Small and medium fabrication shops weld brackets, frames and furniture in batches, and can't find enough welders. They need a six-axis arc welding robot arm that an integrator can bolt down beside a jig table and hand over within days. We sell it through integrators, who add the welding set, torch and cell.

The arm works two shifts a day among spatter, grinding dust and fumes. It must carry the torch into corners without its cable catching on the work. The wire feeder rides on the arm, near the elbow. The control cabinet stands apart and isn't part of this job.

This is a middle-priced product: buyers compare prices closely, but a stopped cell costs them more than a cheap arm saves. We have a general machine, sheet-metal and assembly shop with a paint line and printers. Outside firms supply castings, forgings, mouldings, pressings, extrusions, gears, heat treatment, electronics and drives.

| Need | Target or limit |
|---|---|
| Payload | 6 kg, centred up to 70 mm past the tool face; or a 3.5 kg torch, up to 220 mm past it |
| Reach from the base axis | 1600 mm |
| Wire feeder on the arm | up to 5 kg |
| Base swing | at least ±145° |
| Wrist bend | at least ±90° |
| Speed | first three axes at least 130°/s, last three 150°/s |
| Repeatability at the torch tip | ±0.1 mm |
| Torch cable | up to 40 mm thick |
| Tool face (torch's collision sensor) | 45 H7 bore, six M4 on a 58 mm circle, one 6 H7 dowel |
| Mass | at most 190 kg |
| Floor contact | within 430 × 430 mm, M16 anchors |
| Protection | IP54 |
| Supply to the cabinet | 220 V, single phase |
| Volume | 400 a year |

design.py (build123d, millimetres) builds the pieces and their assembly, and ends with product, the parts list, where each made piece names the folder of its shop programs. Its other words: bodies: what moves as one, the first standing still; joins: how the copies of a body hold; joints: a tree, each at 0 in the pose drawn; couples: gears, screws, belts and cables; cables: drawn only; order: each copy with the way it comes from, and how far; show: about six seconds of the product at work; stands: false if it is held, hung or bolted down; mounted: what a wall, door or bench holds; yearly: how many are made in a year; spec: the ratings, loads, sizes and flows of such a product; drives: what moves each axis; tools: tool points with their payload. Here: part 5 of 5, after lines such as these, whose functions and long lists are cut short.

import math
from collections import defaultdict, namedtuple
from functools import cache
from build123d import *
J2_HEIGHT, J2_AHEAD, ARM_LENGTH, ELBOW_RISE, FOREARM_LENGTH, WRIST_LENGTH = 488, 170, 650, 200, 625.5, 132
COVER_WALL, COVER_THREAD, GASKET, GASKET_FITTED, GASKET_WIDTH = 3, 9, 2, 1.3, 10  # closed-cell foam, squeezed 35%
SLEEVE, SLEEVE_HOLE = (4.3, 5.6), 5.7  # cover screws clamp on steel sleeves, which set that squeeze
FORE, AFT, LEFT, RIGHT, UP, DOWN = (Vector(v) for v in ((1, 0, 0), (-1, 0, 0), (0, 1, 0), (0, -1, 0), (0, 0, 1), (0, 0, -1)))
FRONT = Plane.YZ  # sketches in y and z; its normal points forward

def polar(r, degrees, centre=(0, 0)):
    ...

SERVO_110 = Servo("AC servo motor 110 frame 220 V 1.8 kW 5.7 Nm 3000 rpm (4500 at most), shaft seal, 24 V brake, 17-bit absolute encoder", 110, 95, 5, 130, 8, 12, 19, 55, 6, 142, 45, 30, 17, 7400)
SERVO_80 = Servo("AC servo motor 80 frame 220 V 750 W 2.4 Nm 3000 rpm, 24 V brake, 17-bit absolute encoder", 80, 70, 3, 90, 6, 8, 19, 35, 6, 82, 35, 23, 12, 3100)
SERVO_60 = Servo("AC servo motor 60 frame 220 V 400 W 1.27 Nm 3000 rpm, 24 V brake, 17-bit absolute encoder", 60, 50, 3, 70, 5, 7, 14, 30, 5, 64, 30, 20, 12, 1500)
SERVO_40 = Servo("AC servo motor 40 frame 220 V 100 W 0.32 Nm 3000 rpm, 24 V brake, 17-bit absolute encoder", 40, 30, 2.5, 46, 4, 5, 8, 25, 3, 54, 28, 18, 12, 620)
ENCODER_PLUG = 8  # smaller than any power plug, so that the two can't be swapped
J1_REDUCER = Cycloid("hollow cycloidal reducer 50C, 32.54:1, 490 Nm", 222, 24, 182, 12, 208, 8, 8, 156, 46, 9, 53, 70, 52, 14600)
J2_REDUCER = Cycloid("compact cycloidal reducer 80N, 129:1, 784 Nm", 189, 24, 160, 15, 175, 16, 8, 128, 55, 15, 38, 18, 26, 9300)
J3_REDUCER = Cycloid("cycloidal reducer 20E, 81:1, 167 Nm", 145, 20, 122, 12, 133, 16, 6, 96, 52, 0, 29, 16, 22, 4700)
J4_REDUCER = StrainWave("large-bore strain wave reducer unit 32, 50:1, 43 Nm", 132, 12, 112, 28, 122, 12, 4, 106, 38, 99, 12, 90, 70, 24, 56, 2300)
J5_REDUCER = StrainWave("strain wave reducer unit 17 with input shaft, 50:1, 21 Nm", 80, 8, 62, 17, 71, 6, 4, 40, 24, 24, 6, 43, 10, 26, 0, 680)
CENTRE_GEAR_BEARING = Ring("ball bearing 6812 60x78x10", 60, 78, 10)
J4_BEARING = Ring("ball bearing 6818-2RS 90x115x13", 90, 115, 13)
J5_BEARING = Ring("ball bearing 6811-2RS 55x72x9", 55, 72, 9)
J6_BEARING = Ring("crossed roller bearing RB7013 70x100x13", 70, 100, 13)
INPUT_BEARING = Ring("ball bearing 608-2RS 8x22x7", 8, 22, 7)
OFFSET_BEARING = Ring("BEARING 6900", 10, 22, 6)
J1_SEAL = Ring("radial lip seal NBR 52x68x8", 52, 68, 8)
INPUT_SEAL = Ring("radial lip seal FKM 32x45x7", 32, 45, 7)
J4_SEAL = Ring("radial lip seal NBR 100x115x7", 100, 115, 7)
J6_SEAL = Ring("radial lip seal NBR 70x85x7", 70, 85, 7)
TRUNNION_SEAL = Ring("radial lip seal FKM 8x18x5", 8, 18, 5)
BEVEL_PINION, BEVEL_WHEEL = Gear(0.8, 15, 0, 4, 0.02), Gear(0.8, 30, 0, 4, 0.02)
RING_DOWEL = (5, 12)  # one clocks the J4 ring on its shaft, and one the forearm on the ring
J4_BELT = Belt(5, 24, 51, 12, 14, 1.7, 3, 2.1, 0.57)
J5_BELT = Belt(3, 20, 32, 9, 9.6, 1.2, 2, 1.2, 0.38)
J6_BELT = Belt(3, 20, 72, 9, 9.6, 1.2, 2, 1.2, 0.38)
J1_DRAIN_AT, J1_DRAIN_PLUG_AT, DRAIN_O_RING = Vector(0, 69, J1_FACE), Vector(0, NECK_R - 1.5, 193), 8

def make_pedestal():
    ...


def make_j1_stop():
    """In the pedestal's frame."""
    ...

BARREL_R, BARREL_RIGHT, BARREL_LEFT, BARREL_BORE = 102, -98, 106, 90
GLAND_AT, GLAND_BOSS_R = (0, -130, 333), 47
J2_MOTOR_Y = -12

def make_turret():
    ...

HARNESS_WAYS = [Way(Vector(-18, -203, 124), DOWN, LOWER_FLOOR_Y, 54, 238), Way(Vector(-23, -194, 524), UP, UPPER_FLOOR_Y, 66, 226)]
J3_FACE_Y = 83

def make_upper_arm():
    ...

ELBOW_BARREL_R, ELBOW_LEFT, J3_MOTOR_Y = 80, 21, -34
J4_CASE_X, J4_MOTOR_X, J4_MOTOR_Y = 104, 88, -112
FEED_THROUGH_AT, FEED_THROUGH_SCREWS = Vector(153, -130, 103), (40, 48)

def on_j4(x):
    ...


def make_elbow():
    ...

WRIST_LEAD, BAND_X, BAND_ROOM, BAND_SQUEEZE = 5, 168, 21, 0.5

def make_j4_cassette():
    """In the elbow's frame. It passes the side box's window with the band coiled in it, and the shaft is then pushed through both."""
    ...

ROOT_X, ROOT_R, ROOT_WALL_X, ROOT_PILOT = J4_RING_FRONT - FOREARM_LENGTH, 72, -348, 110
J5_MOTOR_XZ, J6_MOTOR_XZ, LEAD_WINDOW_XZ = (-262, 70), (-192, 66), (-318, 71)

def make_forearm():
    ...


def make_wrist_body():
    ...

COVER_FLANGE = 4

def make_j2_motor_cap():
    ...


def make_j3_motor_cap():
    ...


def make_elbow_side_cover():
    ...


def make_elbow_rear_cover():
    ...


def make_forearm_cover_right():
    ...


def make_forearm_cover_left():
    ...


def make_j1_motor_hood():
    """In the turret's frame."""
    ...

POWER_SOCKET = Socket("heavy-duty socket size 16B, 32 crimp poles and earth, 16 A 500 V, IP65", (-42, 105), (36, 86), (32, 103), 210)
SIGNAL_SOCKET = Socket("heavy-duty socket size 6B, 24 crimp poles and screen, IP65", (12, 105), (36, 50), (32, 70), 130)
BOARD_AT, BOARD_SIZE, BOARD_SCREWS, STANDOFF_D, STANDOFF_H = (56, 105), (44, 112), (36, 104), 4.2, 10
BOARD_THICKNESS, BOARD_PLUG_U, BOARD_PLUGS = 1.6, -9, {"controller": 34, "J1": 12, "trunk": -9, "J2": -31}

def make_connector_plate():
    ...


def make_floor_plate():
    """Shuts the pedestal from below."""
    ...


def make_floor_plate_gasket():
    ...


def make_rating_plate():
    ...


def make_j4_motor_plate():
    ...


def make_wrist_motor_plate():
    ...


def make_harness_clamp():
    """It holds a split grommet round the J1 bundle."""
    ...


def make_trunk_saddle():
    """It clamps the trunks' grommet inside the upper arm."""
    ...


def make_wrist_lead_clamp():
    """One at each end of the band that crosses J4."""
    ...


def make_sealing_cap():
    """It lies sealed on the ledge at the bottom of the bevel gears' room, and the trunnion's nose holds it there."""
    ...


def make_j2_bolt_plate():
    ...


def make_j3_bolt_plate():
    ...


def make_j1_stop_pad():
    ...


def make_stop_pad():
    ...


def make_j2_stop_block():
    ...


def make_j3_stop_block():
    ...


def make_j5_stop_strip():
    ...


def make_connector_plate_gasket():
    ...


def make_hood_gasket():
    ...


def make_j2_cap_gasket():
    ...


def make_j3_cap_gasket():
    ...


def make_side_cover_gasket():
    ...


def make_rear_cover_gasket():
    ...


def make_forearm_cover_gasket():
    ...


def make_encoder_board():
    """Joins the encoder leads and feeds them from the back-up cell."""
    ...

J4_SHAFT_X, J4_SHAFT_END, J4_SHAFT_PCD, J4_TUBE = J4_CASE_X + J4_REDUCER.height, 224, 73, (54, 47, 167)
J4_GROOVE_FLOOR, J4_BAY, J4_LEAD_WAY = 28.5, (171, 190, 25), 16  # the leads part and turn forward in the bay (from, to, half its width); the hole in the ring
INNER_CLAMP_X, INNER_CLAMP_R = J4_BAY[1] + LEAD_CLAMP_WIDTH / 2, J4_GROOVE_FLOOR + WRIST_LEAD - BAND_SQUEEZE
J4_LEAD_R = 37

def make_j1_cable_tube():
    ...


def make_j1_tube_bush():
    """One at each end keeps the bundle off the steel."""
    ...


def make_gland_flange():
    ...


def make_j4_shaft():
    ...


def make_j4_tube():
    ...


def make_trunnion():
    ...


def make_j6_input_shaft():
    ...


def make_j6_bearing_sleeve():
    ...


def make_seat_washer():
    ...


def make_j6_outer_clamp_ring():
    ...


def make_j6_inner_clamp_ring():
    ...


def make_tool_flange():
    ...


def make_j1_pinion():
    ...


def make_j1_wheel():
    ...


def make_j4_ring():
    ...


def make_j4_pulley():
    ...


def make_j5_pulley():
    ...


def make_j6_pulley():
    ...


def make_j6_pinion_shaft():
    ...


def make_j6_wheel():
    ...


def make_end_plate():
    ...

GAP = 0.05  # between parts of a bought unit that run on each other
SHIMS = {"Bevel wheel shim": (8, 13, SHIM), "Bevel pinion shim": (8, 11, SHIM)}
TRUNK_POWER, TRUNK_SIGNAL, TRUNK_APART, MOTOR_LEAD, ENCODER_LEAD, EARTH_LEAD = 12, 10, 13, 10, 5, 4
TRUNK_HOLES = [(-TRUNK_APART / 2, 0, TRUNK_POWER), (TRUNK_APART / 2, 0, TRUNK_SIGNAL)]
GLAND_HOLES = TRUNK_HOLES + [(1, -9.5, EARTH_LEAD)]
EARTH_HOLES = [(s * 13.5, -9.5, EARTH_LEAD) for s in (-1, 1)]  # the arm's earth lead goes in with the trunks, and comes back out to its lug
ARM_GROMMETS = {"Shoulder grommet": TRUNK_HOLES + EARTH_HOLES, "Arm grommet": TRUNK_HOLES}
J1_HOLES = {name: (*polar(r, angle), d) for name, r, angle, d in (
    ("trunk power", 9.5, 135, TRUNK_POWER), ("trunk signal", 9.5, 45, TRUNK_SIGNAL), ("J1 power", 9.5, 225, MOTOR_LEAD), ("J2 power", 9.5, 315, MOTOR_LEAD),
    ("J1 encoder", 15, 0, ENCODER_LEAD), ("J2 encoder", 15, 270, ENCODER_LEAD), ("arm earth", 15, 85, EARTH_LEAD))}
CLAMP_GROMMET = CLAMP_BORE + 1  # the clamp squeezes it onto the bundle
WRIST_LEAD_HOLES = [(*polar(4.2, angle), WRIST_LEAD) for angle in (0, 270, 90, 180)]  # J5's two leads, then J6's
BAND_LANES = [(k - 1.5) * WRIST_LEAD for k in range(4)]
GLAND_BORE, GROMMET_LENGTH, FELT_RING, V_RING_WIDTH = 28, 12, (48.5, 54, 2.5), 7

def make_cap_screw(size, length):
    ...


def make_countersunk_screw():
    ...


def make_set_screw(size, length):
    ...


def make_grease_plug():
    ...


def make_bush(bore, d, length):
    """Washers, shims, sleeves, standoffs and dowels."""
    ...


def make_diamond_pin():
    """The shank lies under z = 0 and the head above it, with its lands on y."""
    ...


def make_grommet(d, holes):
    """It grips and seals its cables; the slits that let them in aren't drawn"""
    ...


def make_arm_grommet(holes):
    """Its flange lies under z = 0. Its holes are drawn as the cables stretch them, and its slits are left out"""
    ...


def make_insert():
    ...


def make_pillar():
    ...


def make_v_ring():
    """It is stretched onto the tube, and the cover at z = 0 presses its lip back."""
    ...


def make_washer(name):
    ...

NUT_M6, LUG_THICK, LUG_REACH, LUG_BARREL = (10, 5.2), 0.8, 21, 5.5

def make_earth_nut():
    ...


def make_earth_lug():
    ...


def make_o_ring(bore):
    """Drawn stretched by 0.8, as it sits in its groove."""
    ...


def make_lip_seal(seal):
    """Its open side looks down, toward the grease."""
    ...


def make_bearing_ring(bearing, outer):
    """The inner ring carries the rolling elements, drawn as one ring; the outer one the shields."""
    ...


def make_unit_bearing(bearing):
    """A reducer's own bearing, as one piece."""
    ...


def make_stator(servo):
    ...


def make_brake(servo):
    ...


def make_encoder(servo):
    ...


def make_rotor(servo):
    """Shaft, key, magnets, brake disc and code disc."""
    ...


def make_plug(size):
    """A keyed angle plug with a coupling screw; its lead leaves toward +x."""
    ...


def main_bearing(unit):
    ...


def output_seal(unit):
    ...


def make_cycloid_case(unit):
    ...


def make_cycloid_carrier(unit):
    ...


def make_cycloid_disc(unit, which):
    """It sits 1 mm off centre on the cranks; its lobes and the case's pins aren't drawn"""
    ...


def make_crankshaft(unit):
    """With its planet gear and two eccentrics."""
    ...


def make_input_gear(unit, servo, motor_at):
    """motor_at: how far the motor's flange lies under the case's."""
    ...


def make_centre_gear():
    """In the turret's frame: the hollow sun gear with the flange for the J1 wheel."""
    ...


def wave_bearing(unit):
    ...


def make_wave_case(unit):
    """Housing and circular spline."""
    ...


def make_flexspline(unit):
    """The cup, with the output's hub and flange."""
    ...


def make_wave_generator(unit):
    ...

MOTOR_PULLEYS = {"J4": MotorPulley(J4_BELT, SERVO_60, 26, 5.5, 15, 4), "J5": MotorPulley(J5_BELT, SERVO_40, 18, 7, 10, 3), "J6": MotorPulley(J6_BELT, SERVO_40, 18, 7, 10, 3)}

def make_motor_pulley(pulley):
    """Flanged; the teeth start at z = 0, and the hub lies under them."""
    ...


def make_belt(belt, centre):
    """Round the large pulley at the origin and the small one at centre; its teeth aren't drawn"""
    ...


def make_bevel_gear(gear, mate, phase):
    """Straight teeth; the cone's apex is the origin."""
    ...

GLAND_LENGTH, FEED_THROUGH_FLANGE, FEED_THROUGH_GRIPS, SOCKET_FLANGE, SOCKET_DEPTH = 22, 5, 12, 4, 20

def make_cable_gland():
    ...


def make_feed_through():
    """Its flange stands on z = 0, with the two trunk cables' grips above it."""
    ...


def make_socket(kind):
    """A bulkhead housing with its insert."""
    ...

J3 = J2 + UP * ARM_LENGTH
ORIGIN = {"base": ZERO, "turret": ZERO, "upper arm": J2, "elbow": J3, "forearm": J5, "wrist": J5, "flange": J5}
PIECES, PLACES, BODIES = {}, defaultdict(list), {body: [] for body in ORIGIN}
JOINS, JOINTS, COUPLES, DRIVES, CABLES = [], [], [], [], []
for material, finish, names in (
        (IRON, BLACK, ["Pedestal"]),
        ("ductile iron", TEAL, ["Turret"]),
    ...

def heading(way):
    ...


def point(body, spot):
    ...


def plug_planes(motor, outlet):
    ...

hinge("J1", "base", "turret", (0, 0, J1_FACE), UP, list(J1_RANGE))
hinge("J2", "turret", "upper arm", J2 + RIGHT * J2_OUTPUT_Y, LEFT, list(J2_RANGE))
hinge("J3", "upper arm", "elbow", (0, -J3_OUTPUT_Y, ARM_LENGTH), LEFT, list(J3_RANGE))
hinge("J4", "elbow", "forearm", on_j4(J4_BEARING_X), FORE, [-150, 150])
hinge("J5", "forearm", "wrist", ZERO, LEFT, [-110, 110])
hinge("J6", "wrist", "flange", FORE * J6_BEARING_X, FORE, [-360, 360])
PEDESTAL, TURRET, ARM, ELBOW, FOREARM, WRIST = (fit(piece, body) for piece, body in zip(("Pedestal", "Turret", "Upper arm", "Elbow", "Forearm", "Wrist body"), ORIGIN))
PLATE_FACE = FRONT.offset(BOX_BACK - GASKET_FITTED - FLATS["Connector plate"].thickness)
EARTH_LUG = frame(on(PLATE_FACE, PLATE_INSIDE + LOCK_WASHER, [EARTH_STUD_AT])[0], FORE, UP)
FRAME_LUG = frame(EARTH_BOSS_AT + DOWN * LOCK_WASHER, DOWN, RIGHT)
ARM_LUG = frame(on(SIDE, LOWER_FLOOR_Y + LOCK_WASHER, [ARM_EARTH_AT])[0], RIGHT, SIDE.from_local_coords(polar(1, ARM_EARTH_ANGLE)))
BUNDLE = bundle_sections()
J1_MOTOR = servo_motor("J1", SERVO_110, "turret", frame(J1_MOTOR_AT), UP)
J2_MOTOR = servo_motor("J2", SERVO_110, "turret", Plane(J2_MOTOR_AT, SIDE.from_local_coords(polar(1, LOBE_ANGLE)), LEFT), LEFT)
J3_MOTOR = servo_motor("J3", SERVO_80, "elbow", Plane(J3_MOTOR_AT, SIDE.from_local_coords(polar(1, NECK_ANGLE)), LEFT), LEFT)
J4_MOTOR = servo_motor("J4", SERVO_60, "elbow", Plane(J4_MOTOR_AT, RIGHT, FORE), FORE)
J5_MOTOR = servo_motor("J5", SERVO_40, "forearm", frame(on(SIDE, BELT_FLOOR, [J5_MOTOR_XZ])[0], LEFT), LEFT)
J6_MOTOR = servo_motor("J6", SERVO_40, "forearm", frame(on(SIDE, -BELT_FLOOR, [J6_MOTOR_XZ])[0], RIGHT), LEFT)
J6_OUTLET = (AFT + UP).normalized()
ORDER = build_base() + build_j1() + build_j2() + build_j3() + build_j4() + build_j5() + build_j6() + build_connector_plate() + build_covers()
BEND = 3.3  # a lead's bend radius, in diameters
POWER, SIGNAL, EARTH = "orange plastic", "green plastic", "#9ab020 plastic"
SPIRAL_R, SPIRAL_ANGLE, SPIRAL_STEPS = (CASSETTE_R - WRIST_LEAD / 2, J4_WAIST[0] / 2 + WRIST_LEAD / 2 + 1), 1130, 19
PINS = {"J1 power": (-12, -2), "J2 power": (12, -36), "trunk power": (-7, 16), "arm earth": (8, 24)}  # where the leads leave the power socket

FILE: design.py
def lead(d, *corners, finish="black rubber"):
    """A cable through corners (body, point), which it rounds. A corner with a third item, its direction, is a clamp beside a free loop."""
    spots = [ORIGIN[corner[0]] + Vector(corner[1]) for corner in corners]
    through = []
    for k, (body, spot, *clamp) in enumerate(corners):
        come, go = ((b - a).normalized() if a != b else None for a, b in ((spots[max(k - 1, 0)], spots[k]), (spots[k], spots[min(k + 1, len(spots) - 1)])))
        if clamp or not come or not go or come.get_angle(go) < 0.5:
            through.append([body, point(body, spot), heading(Vector(clamp[0]).normalized() if clamp else come or go)])
        else:
            reach = BEND * d * math.tan(math.radians(come.get_angle(go) / 2))
            through += [[body, point(body, Vector(spot) - come * reach), heading(come)], [body, point(body, Vector(spot) + go * reach), heading(go)]]
    CABLES.append({"d": d, "finish": finish, "through": through})


def via(body, *spots):
    return [(body, spot) for spot in spots]


def into_plug(motor, outlet, which, straight):
    """The last two corners of a lead: in line with its plug, and in it. which: 0 for power, 1 for the encoder."""
    size = (motor.servo.plug, ENCODER_PLUG)[which]
    tip = plug_planes(motor, outlet)[which].from_local_coords((size, 0, 4 + size / 2))
    return via(motor.body, tip + outlet * straight, tip)


def into_lug(body, plane, straight):
    return via(body, *(plane.from_local_coords((LUG_REACH + more, 0, LUG_BARREL / 2)) for more in (straight, 0)))

def through_j1(name, start, top):
    """From the connector plate through both clamps, and on up to this height."""
    spots = [(plane.from_local_coords(J1_HOLES[name][:2]), plane.z_dir) for plane in BUNDLE[::-1]]
    (first, _), (last, _) = spots[0], spots[-1]
    return (via("base", start, (PLATE_FACE.origin.X + SOCKET_DEPTH + 25, *start[1:]), first + AFT * 25) + [("base", *spot) for spot in spots[:-1]]
            + [("turret", last, UP), ("turret", (last.X, last.Y, top))])


def out_of_gland(hole, top, x, y):
    """Over from the clamp, down the turret's left side, and round the bundle to the gland."""
    gx, gy, gz = Vector(GLAND_AT) + Vector(hole[0], 0, hole[1])
    return via("turret", (x, y, top), (x, y, gz), (x, 15, gz), (gx, -60, gz)) + [("turret", (gx, gy - 11 - GLAND_LENGTH, gz), RIGHT)]


def clock_spring(lane, hole):
    """Round the shaft, and along it into the groove."""
    def corner(body, x, r, angle, way):
        return body, J3 - ORIGIN[body] + on_j4(x) + FRONT.from_local_coords(polar(r, angle)), way

    (outer, inner), x, corners = SPIRAL_R, BAND_X + lane, []
    for k in range(SPIRAL_STEPS + 1):
        share = k / SPIRAL_STEPS
        angle = 180 - share * SPIRAL_ANGLE
        corners.append(corner("elbow" if share < 0.5 else "forearm", x, outer + share * (inner - outer), angle, FRONT.from_local_coords(polar(1, angle - 90))))
    corners.append(corner("forearm", x + 0.15 * (J4_BAY[1] - x), inner + 0.5, 104 + 1.2 * lane, (1, 1, 0.2)))  # turning forward, into the bay
    clamped = [("forearm", (INNER_CLAMP_X + s * 4 - FOREARM_LENGTH, -lane, J4_GROOVE_FLOOR + WRIST_LEAD / 2), FORE) for s in (-1, 1)]
    return corners + clamped + [("forearm", (J4_SHAFT_END - 1 - FOREARM_LENGTH, hole[0], J4_LEAD_R + hole[1]), FORE)]


def build_harness():
    def socket(kind, u, v):
        return PLATE_FACE.origin.X + SOCKET_DEPTH, kind.at[0] + u, kind.at[1] + v

    def pin(u, v):
        return FEED_THROUGH_AT + Vector(u, v, 14)

    board = {name: (PLATE_FACE.origin.X + STANDOFF_H + BOARD_THICKNESS, BOARD_AT[0] + BOARD_PLUG_U, BOARD_AT[1] + v) for name, v in BOARD_PLUGS.items()}
    x, y, z = socket(SIGNAL_SOCKET, -10, 16)
    lead(7, *via("base", (x, y, z), (x + 24, y, z), (x + 24, *board["controller"][1:]), board["controller"]), finish=SIGNAL)
    x, y, z = socket(POWER_SOCKET, -4, -36)
    above, lug = into_lug("base", EARTH_LUG, 30)
    lead(EARTH_LEAD, *via("base", (x, y, z), (x + 22, y, z), (x + 22, above[1].Y, above[1].Z)), above, lug, finish=EARTH)
    x, y, z = socket(POWER_SOCKET, 0, 32)
    beside, lug = into_lug("base", FRAME_LUG, -y - LUG_REACH)
    lead(EARTH_LEAD, *via("base", (x, y, z), (beside[1].X, y, z)), beside, lug, finish=EARTH)

    lead(MOTOR_LEAD, *through_j1("J1 power", socket(POWER_SOCKET, *PINS["J1 power"]), 383), *into_plug(J1_MOTOR, DOWN, 0, 15), finish=POWER)
    lead(ENCODER_LEAD, *through_j1("J1 encoder", board["J1"], 400), *into_plug(J1_MOTOR, DOWN, 1, 40), finish=SIGNAL)
    lead(MOTOR_LEAD, *through_j1("J2 power", socket(POWER_SOCKET, *PINS["J2 power"]), 433), *into_plug(J2_MOTOR, RIGHT, 0, 50), finish=POWER)
    lead(ENCODER_LEAD, *through_j1("J2 encoder", board["J2"], 444), *into_plug(J2_MOTOR, RIGHT, 1, 120), finish=SIGNAL)
    inward, outward = (HARNESS_WAYS[0].at + Vector(u, v) for u, v, _ in EARTH_HOLES)
    lead(EARTH_LEAD, *through_j1("arm earth", socket(POWER_SOCKET, *PINS["arm earth"]), 383), *out_of_gland(GLAND_HOLES[2], 383, 50, 80),
         ("upper arm", inward + Vector(4, -43, -97), (0, 37, 67)), *via("upper arm", inward + DOWN * 28, inward + UP * 34, outward + UP * 34, outward + DOWN * 25),
         *into_lug("upper arm", ARM_LUG, 14), finish=EARTH)
    for name, start, hole, down, side in (("trunk power", socket(POWER_SOCKET, *PINS["trunk power"]), TRUNK_HOLES[0], (35, 76), -1), ("trunk signal", board["trunk"], TRUNK_HOLES[1], (48, 64), 1)):
        low, high = (way.at + FORE * hole[0] for way in HARNESS_WAYS)
        lead(hole[2], *through_j1(name, start, 416), *out_of_gland(hole, 416, *down),
             ("upper arm", low + Vector(0, -37, -99 - 4 * side), (0, 37, 67)), *via("upper arm", low + DOWN * 30, low + UP * 40, high + DOWN * 40, high + UP * 40), ("upper arm", high + Vector(0, -42, 103), (0, -42, 60)),
             ("elbow", (118, -236 + 7 * side, 44 - 7 * side), (1, 0.5, -0.3)),
             ("elbow", FEED_THROUGH_AT + Vector(0, side * FEED_THROUGH_GRIPS, -FEED_THROUGH_FLANGE - 4), UP))

    for which, finish in enumerate((POWER, SIGNAL)):
        start = pin(14 * which - 7, -16.5)
        lead((6, ENCODER_LEAD)[which], *via("elbow", start, start + UP * 14), *into_plug(J4_MOTOR, DOWN, which, 14), finish=finish)
        start = pin(9 * which - 9, 0)
        lead((7, ENCODER_LEAD)[which], *via("elbow", start, start + UP * 31, (start.X - 6, -80, 148), (start.X - 6, -30, 124), (118 + 12 * which, 0, 112 - 10 * which)),
             *into_plug(J3_MOTOR, RIGHT, which, 26 + 58 * which), finish=finish)
    for lane, hole, motor, which in zip(BAND_LANES, WRIST_LEAD_HOLES, (J5_MOTOR, J5_MOTOR, J6_MOTOR, J6_MOTOR), (1, 0, 0, 1)):
        start, (y, z, d) = pin(1.1 * lane, 16.5), hole
        way = via("elbow", start, start + UP * 17, (BAND_X + lane, -SPIRAL_R[0], start.Z + 17)) + clock_spring(lane, hole)
        way += via("forearm", (ROOT_X + 3, y, J4_LEAD_R + z), (ROOT_WALL_X + 16, y, 57.5 + z))
        if motor is J5_MOTOR:
            way += into_plug(motor, AFT, which, 20)
        else:
            way += via("forearm", (-292, 14 * which - 30, 97)) + into_plug(motor, J6_OUTLET, which, 45 - 23 * which)
        lead(d, *way, finish=(POWER, SIGNAL)[which])


build_harness()


def copies(name, piece):
    return [place * piece for place in PLACES[name]]


if __name__ == "__main__":
    assembly = Compound(children=[
        *copies("Pedestal", make_pedestal()),  # Pedestal
        *copies("Turret", make_turret()),  # Turret
        *copies("Upper arm", make_upper_arm()),  # Upper arm
        *copies("Elbow", make_elbow()),  # Elbow
        *copies("Forearm", make_forearm()),  # Forearm
        *copies("Wrist body", make_wrist_body()),  # Wrist body
        *copies("J1 motor hood", make_j1_motor_hood()),  # J1 motor hood
        *copies("J2 motor cap", make_j2_motor_cap()),  # J2 motor cap
        *copies("J3 motor cap", make_j3_motor_cap()),  # J3 motor cap
        *copies("Elbow side cover", make_elbow_side_cover()),  # Elbow side cover
        *copies("Elbow rear cover", make_elbow_rear_cover()),  # Elbow rear cover
        *copies("Forearm cover right", make_forearm_cover_right()),  # Forearm cover right
        *copies("Forearm cover left", make_forearm_cover_left()),  # Forearm cover left
        *copies("Connector plate gasket", make_connector_plate_gasket()),  # Connector plate gasket
        *copies("Floor plate gasket", make_floor_plate_gasket()),  # Floor plate gasket
        *copies("Hood gasket", make_hood_gasket()),  # Hood gasket
        *copies("J2 cap gasket", make_j2_cap_gasket()),  # J2 cap gasket
        *copies("J3 cap gasket", make_j3_cap_gasket()),  # J3 cap gasket
        *copies("Side cover gasket", make_side_cover_gasket()),  # Side cover gasket
        *copies("Rear cover gasket", make_rear_cover_gasket()),  # Rear cover gasket
        *copies("Forearm cover gasket", make_forearm_cover_gasket()),  # Forearm cover gasket
        *copies("Connector plate", make_connector_plate()),  # Connector plate
        *copies("J2 stop block", make_j2_stop_block()),  # J2 stop block
        *copies("J3 stop block", make_j3_stop_block()),  # J3 stop block
        *copies("J4 motor plate", make_j4_motor_plate()),  # J4 motor plate
        *copies("Wrist motor plate", make_wrist_motor_plate()),  # Wrist motor plate
        *copies("J5 stop strip", make_j5_stop_strip()),  # J5 stop strip
        *copies("J6 outer clamp ring", make_j6_outer_clamp_ring()),  # J6 outer clamp ring
        *copies("J6 inner clamp ring", make_j6_inner_clamp_ring()),  # J6 inner clamp ring
        *copies("Rating plate", make_rating_plate()),  # Rating plate
        *copies("Floor plate", make_floor_plate()),  # Floor plate
        *copies("J1 pinion", make_j1_pinion()),  # J1 pinion
        *copies("J1 wheel", make_j1_wheel()),  # J1 wheel
        *copies("J6 pinion shaft", make_j6_pinion_shaft()),  # J6 pinion shaft
        *copies("J6 wheel", make_j6_wheel()),  # J6 wheel
        *copies("J1 cable tube", make_j1_cable_tube()),  # J1 cable tube
        *copies("Trunnion", make_trunnion()),  # Trunnion
        *copies("J6 input shaft", make_j6_input_shaft()),  # J6 input shaft
        *copies("Tool flange", make_tool_flange()),  # Tool flange
        *copies("J4 shaft", make_j4_shaft()),  # J4 shaft
        *copies("J4 ring", make_j4_ring()),  # J4 ring
        *copies("J4 tube", make_j4_tube()),  # J4 tube
        *copies("J4 pulley", make_j4_pulley()),  # J4 pulley
        *copies("J5 pulley", make_j5_pulley()),  # J5 pulley
        *copies("J6 pulley", make_j6_pulley()),  # J6 pulley
        *copies("J6 bearing sleeve", make_j6_bearing_sleeve()),  # J6 bearing sleeve
        *copies("Seat washer", make_seat_washer()),  # Seat washer
        *copies("J4 cassette", make_j4_cassette()),  # J4 cassette
        *copies("Wrist lead clamp", make_wrist_lead_clamp()),  # Wrist lead clamp
        *copies("Trunk saddle", make_trunk_saddle()),  # Trunk saddle
        *copies("Sealing cap", make_sealing_cap()),  # Sealing cap
        *copies("J1 stop", make_j1_stop()),  # J1 stop
        *copies("J1 stop pad", make_j1_stop_pad()),  # J1 stop pad
        *copies("Stop pad", make_stop_pad()),  # Stop pad
        *copies("J2 bolt plate", make_j2_bolt_plate()),  # J2 bolt plate
        *copies("J3 bolt plate", make_j3_bolt_plate()),  # J3 bolt plate
        *copies("Harness clamp", make_harness_clamp()),  # Harness clamp
        *copies("J1 tube bush", make_j1_tube_bush()),  # J1 tube bush
        *copies("Gland flange", make_gland_flange()),  # Gland flange
        *copies("End plate", make_end_plate()),  # End plate
        *copies("Encoder board", make_encoder_board()),  # Encoder board
        *copies("Servo 110 stator", make_stator(SERVO_110)),  # Servo 110 stator
        *copies("Servo 110 rotor", make_rotor(SERVO_110)),  # Servo 110 rotor
        *copies("Servo 110 brake", make_brake(SERVO_110)),  # Servo 110 brake
        *copies("Servo 110 encoder", make_encoder(SERVO_110)),  # Servo 110 encoder
        *copies("Servo 80 stator", make_stator(SERVO_80)),  # Servo 80 stator
        *copies("Servo 80 rotor", make_rotor(SERVO_80)),  # Servo 80 rotor
        *copies("Servo 80 brake", make_brake(SERVO_80)),  # Servo 80 brake
        *copies("Servo 80 encoder", make_encoder(SERVO_80)),  # Servo 80 encoder
        *copies("Servo 60 stator", make_stator(SERVO_60)),  # Servo 60 stator
        *copies("Servo 60 rotor", make_rotor(SERVO_60)),  # Servo 60 rotor
        *copies("Servo 60 brake", make_brake(SERVO_60)),  # Servo 60 brake
        *copies("Servo 60 encoder", make_encoder(SERVO_60)),  # Servo 60 encoder
        *copies("Servo 40 stator", make_stator(SERVO_40)),  # Servo 40 stator
        *copies("Servo 40 rotor", make_rotor(SERVO_40)),  # Servo 40 rotor
        *copies("Servo 40 brake", make_brake(SERVO_40)),  # Servo 40 brake
        *copies("Servo 40 encoder", make_encoder(SERVO_40)),  # Servo 40 encoder
        *copies("Diamond pin", make_diamond_pin()),  # Diamond pin
        *copies("Dowel 5x12", make_bush(0, *RING_DOWEL)),  # Dowel 5x12
        *copies("J1 grommet", make_grommet(CLAMP_GROMMET, J1_HOLES.values())),  # J1 grommet
        *copies("Clamp pillar", make_pillar()),  # Clamp pillar
        *copies("Insert M3", make_insert()),  # Insert M3
        *copies("Earth lock washer", make_washer("Earth lock washer")),  # Earth lock washer
        *copies("Earth lug", make_earth_lug()),  # Earth lug
        *copies("Washer M6", make_washer("Washer M6")),  # Washer M6
        *copies("J1 reducer case", make_cycloid_case(J1_REDUCER)),  # J1 reducer case
        *copies("J1 reducer carrier", make_cycloid_carrier(J1_REDUCER)),  # J1 reducer carrier
        *copies("J1 reducer first disc", make_cycloid_disc(J1_REDUCER, 0)),  # J1 reducer first disc
        *copies("J1 reducer second disc", make_cycloid_disc(J1_REDUCER, 1)),  # J1 reducer second disc
        *copies("J1 reducer crankshaft", make_crankshaft(J1_REDUCER)),  # J1 reducer crankshaft
        *copies("J1 reducer main bearing", make_unit_bearing(main_bearing(J1_REDUCER))),  # J1 reducer main bearing
        *copies("J1 reducer seal", make_lip_seal(output_seal(J1_REDUCER))),  # J1 reducer seal
        *copies("J1 reducer centre gear", make_centre_gear()),  # J1 reducer centre gear
        *copies("J1 reducer centre bearing", make_unit_bearing(CENTRE_GEAR_BEARING._replace(bore=CENTRE_GEAR_BEARING.bore + 2 * GAP))),  # J1 reducer centre bearing
        *copies("O-ring 178x2", make_o_ring(178)),  # O-ring 178x2
        *copies("O-ring 8x2", make_o_ring(DRAIN_O_RING)),  # O-ring 8x2
        *copies("J1 tube seal", make_lip_seal(J1_SEAL)),  # J1 tube seal
        *copies("J1 gear bearing outer ring", make_bearing_ring(CENTRE_GEAR_BEARING, outer=True)),  # J1 gear bearing outer ring
        *copies("J1 gear bearing inner ring", make_bearing_ring(CENTRE_GEAR_BEARING, outer=False)),  # J1 gear bearing inner ring
        *copies("Grease plug", make_grease_plug()),  # Grease plug
        *copies("Pinion washer", make_washer("Pinion washer")),  # Pinion washer
        *copies("Plug M17", make_plug(17)),  # Plug M17
        *copies("Input seal", make_lip_seal(INPUT_SEAL)),  # Input seal
        *copies("J2 reducer case", make_cycloid_case(J2_REDUCER)),  # J2 reducer case
        *copies("J2 reducer carrier", make_cycloid_carrier(J2_REDUCER)),  # J2 reducer carrier
        *copies("J2 reducer first disc", make_cycloid_disc(J2_REDUCER, 0)),  # J2 reducer first disc
        *copies("J2 reducer second disc", make_cycloid_disc(J2_REDUCER, 1)),  # J2 reducer second disc
        *copies("J2 reducer crankshaft", make_crankshaft(J2_REDUCER)),  # J2 reducer crankshaft
        *copies("J2 reducer main bearing", make_unit_bearing(main_bearing(J2_REDUCER))),  # J2 reducer main bearing
        *copies("J2 reducer seal", make_lip_seal(output_seal(J2_REDUCER))),  # J2 reducer seal
        *copies("J2 reducer input gear", make_input_gear(J2_REDUCER, SERVO_110, J2_MOTOR_Y - BARREL_RIGHT)),  # J2 reducer input gear
        *copies("O-ring 156x2", make_o_ring(156)),  # O-ring 156x2
        *copies("O-ring 118x2", make_o_ring(118)),  # O-ring 118x2
        *copies("Spring washer M14", make_washer("Spring washer M14")),  # Spring washer M14
        *copies("Shoulder grommet", make_arm_grommet(ARM_GROMMETS["Shoulder grommet"])),  # Shoulder grommet
        *copies("Arm grommet", make_arm_grommet(ARM_GROMMETS["Arm grommet"])),  # Arm grommet
        *copies("Washer M8", make_washer("Washer M8")),  # Washer M8
        *copies("J3 reducer case", make_cycloid_case(J3_REDUCER)),  # J3 reducer case
        *copies("J3 reducer carrier", make_cycloid_carrier(J3_REDUCER)),  # J3 reducer carrier
        *copies("J3 reducer first disc", make_cycloid_disc(J3_REDUCER, 0)),  # J3 reducer first disc
        *copies("J3 reducer second disc", make_cycloid_disc(J3_REDUCER, 1)),  # J3 reducer second disc
        *copies("J3 reducer crankshaft", make_crankshaft(J3_REDUCER)),  # J3 reducer crankshaft
        *copies("J3 reducer main bearing", make_unit_bearing(main_bearing(J3_REDUCER))),  # J3 reducer main bearing
        *copies("J3 reducer seal", make_lip_seal(output_seal(J3_REDUCER))),  # J3 reducer seal
        *copies("J3 reducer input gear", make_input_gear(J3_REDUCER, SERVO_80, J3_MOTOR_Y + J3_FACE_Y)),  # J3 reducer input gear
        *copies("Plug M12", make_plug(12)),  # Plug M12
        *copies("O-ring 86x2", make_o_ring(86)),  # O-ring 86x2
        *copies("Spring washer M10", make_washer("Spring washer M10")),  # Spring washer M10
        *copies("J4 reducer flexspline", make_flexspline(J4_REDUCER)),  # J4 reducer flexspline
        *copies("J4 reducer wave generator", make_wave_generator(J4_REDUCER)),  # J4 reducer wave generator
        *copies("J4 reducer case", make_wave_case(J4_REDUCER)),  # J4 reducer case
        *copies("J4 reducer output bearing", make_unit_bearing(wave_bearing(J4_REDUCER))),  # J4 reducer output bearing
        *copies("J4 bearing outer ring", make_bearing_ring(J4_BEARING, outer=True)),  # J4 bearing outer ring
        *copies("J4 bearing inner ring", make_bearing_ring(J4_BEARING, outer=False)),  # J4 bearing inner ring
        *copies("J4 seal", make_lip_seal(J4_SEAL)),  # J4 seal
        *copies("Wrist lead grommet", make_grommet(J4_LEAD_WAY, WRIST_LEAD_HOLES)),  # Wrist lead grommet
        *copies("J4 motor pulley", make_motor_pulley(MOTOR_PULLEYS["J4"])),  # J4 motor pulley
        *copies("J4 belt", make_belt(J4_BELT, (J4_MOTOR_Y, 0))),  # J4 belt
        *copies("Set screw M4x5", make_set_screw(4, 5)),  # Set screw M4x5
        *copies("J4 V-ring", make_v_ring()),  # J4 V-ring
        *copies("Harness feed-through", make_feed_through()),  # Harness feed-through
        *copies("J5 reducer flexspline", make_flexspline(J5_REDUCER)),  # J5 reducer flexspline
        *copies("J5 reducer wave generator", make_wave_generator(J5_REDUCER)),  # J5 reducer wave generator
        *copies("J5 reducer case", make_wave_case(J5_REDUCER)),  # J5 reducer case
        *copies("J5 reducer output bearing", make_unit_bearing(wave_bearing(J5_REDUCER))),  # J5 reducer output bearing
        *copies("Set screw M4x6", make_set_screw(4, 6)),  # Set screw M4x6
        *copies("J5 motor pulley", make_motor_pulley(MOTOR_PULLEYS["J5"])),  # J5 motor pulley
        *copies("J5 belt", make_belt(J5_BELT, J5_MOTOR_XZ)),  # J5 belt
        *copies("Set screw M3x5", make_set_screw(3, 5)),  # Set screw M3x5
        *copies("Plug M8", make_plug(8)),  # Plug M8
        *copies("Trunnion seal", make_lip_seal(TRUNNION_SEAL)),  # Trunnion seal
        *copies("Bevel wheel shim", make_bush(*SHIMS["Bevel wheel shim"])),  # Bevel wheel shim
        *copies("Bevel pinion shim", make_bush(*SHIMS["Bevel pinion shim"])),  # Bevel pinion shim
        *copies("J6 bevel wheel", make_bevel_gear(BEVEL_WHEEL, BEVEL_PINION, 180 / BEVEL_WHEEL.teeth)),  # J6 bevel wheel
        *copies("J6 offset bearing outer ring", make_bearing_ring(OFFSET_BEARING, outer=True)),  # J6 offset bearing outer ring
        *copies("J6 offset bearing inner ring", make_bearing_ring(OFFSET_BEARING, outer=False)),  # J6 offset bearing inner ring
        *copies("Set screw M3x3", make_set_screw(3, 3)),  # Set screw M3x3
        *copies("Retaining washer", make_washer("Retaining washer")),  # Retaining washer
        *copies("J6 bevel pinion", make_bevel_gear(BEVEL_PINION, BEVEL_WHEEL, 0)),  # J6 bevel pinion
        *copies("J6 input bearing outer ring", make_bearing_ring(INPUT_BEARING, outer=True)),  # J6 input bearing outer ring
        *copies("J6 input bearing inner ring", make_bearing_ring(INPUT_BEARING, outer=False)),  # J6 input bearing inner ring
        *copies("J5 bearing outer ring", make_bearing_ring(J5_BEARING, outer=True)),  # J5 bearing outer ring
        *copies("J5 bearing inner ring", make_bearing_ring(J5_BEARING, outer=False)),  # J5 bearing inner ring
        *copies("J6 seal", make_lip_seal(J6_SEAL)),  # J6 seal
        *copies("J6 bearing outer ring", make_bearing_ring(J6_BEARING, outer=True)),  # J6 bearing outer ring
        *copies("J6 bearing inner ring", make_bearing_ring(J6_BEARING, outer=False)),  # J6 bearing inner ring
        *copies("J6 felt ring", make_bush(*FELT_RING)),  # J6 felt ring
        *copies("End plate screw", make_countersunk_screw()),  # End plate screw
        *copies("J6 motor pulley", make_motor_pulley(MOTOR_PULLEYS["J6"])),  # J6 motor pulley
        *copies("J6 belt", make_belt(J6_BELT, J6_MOTOR_XZ)),  # J6 belt
        *copies("Standoff", make_bush(3, STANDOFF_D, STANDOFF_H)),  # Standoff
        *copies("Base socket", make_socket(POWER_SOCKET)),  # Base socket
        *copies("Signal socket", make_socket(SIGNAL_SOCKET)),  # Signal socket
        *copies("Earth nut", make_earth_nut()),  # Earth nut
        *copies("Cover sleeve", make_bush(*SLEEVE, GASKET_FITTED + COVER_FLANGE)),  # Cover sleeve
        *copies("Cable gland", make_cable_gland()),  # Cable gland
        *copies("Gland grommet", make_grommet(GLAND_BORE, GLAND_HOLES)),  # Gland grommet
        *copies("Screw M3x6", make_cap_screw(3, 6)),  # Screw M3x6
        *copies("Screw M3x10", make_cap_screw(3, 10)),  # Screw M3x10
        *copies("Screw M3x16", make_cap_screw(3, 16)),  # Screw M3x16
        *copies("Screw M3x25", make_cap_screw(3, 25)),  # Screw M3x25
        *copies("Screw M4x8", make_cap_screw(4, 8)),  # Screw M4x8
        *copies("Screw M4x10", make_cap_screw(4, 10)),  # Screw M4x10
        *copies("Screw M4x12", make_cap_screw(4, 12)),  # Screw M4x12
        *copies("Screw M4x16", make_cap_screw(4, 16)),  # Screw M4x16
        *copies("Screw M4x20", make_cap_screw(4, 20)),  # Screw M4x20
        *copies("Screw M4x25", make_cap_screw(4, 25)),  # Screw M4x25
        *copies("Screw M4x35", make_cap_screw(4, 35)),  # Screw M4x35
        *copies("Screw M4x45", make_cap_screw(4, 45)),  # Screw M4x45
        *copies("Screw M5x8", make_cap_screw(5, 8)),  # Screw M5x8
        *copies("Screw M5x12", make_cap_screw(5, 12)),  # Screw M5x12
        *copies("Screw M5x20", make_cap_screw(5, 20)),  # Screw M5x20
        *copies("Screw M5x45", make_cap_screw(5, 45)),  # Screw M5x45
        *copies("Screw M5x50", make_cap_screw(5, 50)),  # Screw M5x50
        *copies("Screw M6x12", make_cap_screw(6, 12)),  # Screw M6x12
        *copies("Screw M6x16", make_cap_screw(6, 16)),  # Screw M6x16
        *copies("Screw M6x25", make_cap_screw(6, 25)),  # Screw M6x25
        *copies("Screw M6x30", make_cap_screw(6, 30)),  # Screw M6x30
        *copies("Screw M8x25", make_cap_screw(8, 25)),  # Screw M8x25
        *copies("Screw M8x30", make_cap_screw(8, 30)),  # Screw M8x30
        *copies("Screw M8x35", make_cap_screw(8, 35)),  # Screw M8x35
        *copies("Screw M10x30", make_cap_screw(10, 30)),  # Screw M10x30
        *copies("Screw M10x40", make_cap_screw(10, 40)),  # Screw M10x40
        *copies("Screw M10x50", make_cap_screw(10, 50)),  # Screw M10x50
        *copies("Screw M14x45", make_cap_screw(14, 45)),  # Screw M14x45
    ])

product = {
    "name": "Six-axis hollow-wrist arc welding robot",
    "yearly": 400,
    "pieces": PIECES,
    "bodies": BODIES,
    "joins": JOINS,
    "joints": JOINTS,
    "couples": COUPLES,
    "drives": DRIVES,
    "tools": [{"on": "Tool flange-1", "at": point("flange", FORE * WRIST_LENGTH), "payload_kg": 6}],
    # The cabinet (left out) takes 220 V single phase, 3.91 kVA, and holds the main breaker, six servo drives, a fused 24 V 5 A supply and the safety relay.
    # Each drive guards its motor against overload and short circuit, and allows peak current for 3 s, which the socket's 16 A contacts bear.
    # Rails: 220 V three-phase PWM from each drive; 24 V 3 A for the brakes; 5 V 0.6 A for the encoders, backed up by a fused 3.6 V cell on the Encoder board.
    # Power comes in at Base socket-1, with an earth lead each to plate, pedestal and upper arm, and an earth core to each motor, which earths its link.
    # Signals come in at Signal socket-1, through the Encoder board. Each encoder cable's screen ends on two pins of its own there, which the board's chassis plane
    # and its four standoffs bond to the plate and to the socket's screen; the screens pass the elbow's feed-through on pins of their own, and never touch 0 V.
    #   axis    drive (rated / peak)   motor and brake, orange                              encoder, green, M8 plug
    #   J1, J2  1.8 kW, 7 / 21 A       10 mm lead, 4 x 1.5 + 2 x 0.5 mm2, M17 plug          5 mm lead from the board's own plug
    #   J3      750 W, 4 / 12 A        12 mm trunk, then 7 mm lead, 0.75 mm2, M12 plug      10 mm trunk, then 5 mm lead
    #   J4      400 W, 2.5 / 7.5 A     12 mm trunk, then 6 mm lead, 0.5 mm2, M12 plug       10 mm trunk, then 5 mm lead
    #   J5, J6  100 W, 1 / 3 A         12 mm trunk, then 5 mm lead, 0.3 mm2, M12 plug       10 mm trunk, then 5 mm lead
    # Each brake has a 24 V output of its own drive. The stop buttons on cabinet and pendant open the safety relay's two channels, which drop
    # the drives' contactors and the brakes' supply. The arm has no fan, and no sensor but the encoders.
    # The two trunks hang in free loops outside J2 and J3, whose reducers aren't hollow
    # The welder's wire, gas and feeder lines aren't the robot's: they are strapped to the upper arm's four pads.
    # The small plugs on the board and the leads' ends in the sockets' contacts aren't drawn
    "cables": CABLES,
    "order": ORDER,
    "show": [
        {"move": {"J1": -40, "J2": 35, "J3": 10, "J4": 0, "J5": 40, "J6": -90}, "seconds": 1.3},
        {"move": {"J1": 40, "J2": 40, "J3": 0, "J4": 25, "J5": 50, "J6": 90}, "seconds": 2, "steady": True},
        {"move": {"J1": 20, "J2": 20, "J3": 25, "J4": -80, "J5": -60, "J6": 280}, "seconds": 1.5},
        {"move": {"J1": 0, "J2": 0, "J3": 0, "J4": 0, "J5": 0, "J6": 0}, "seconds": 1.2},
    ],
    "spec": {"grams": 166000, "volts": 220, "ip": 54},
    "stands": False,
    "mounted": ["Pedestal-1"],
}
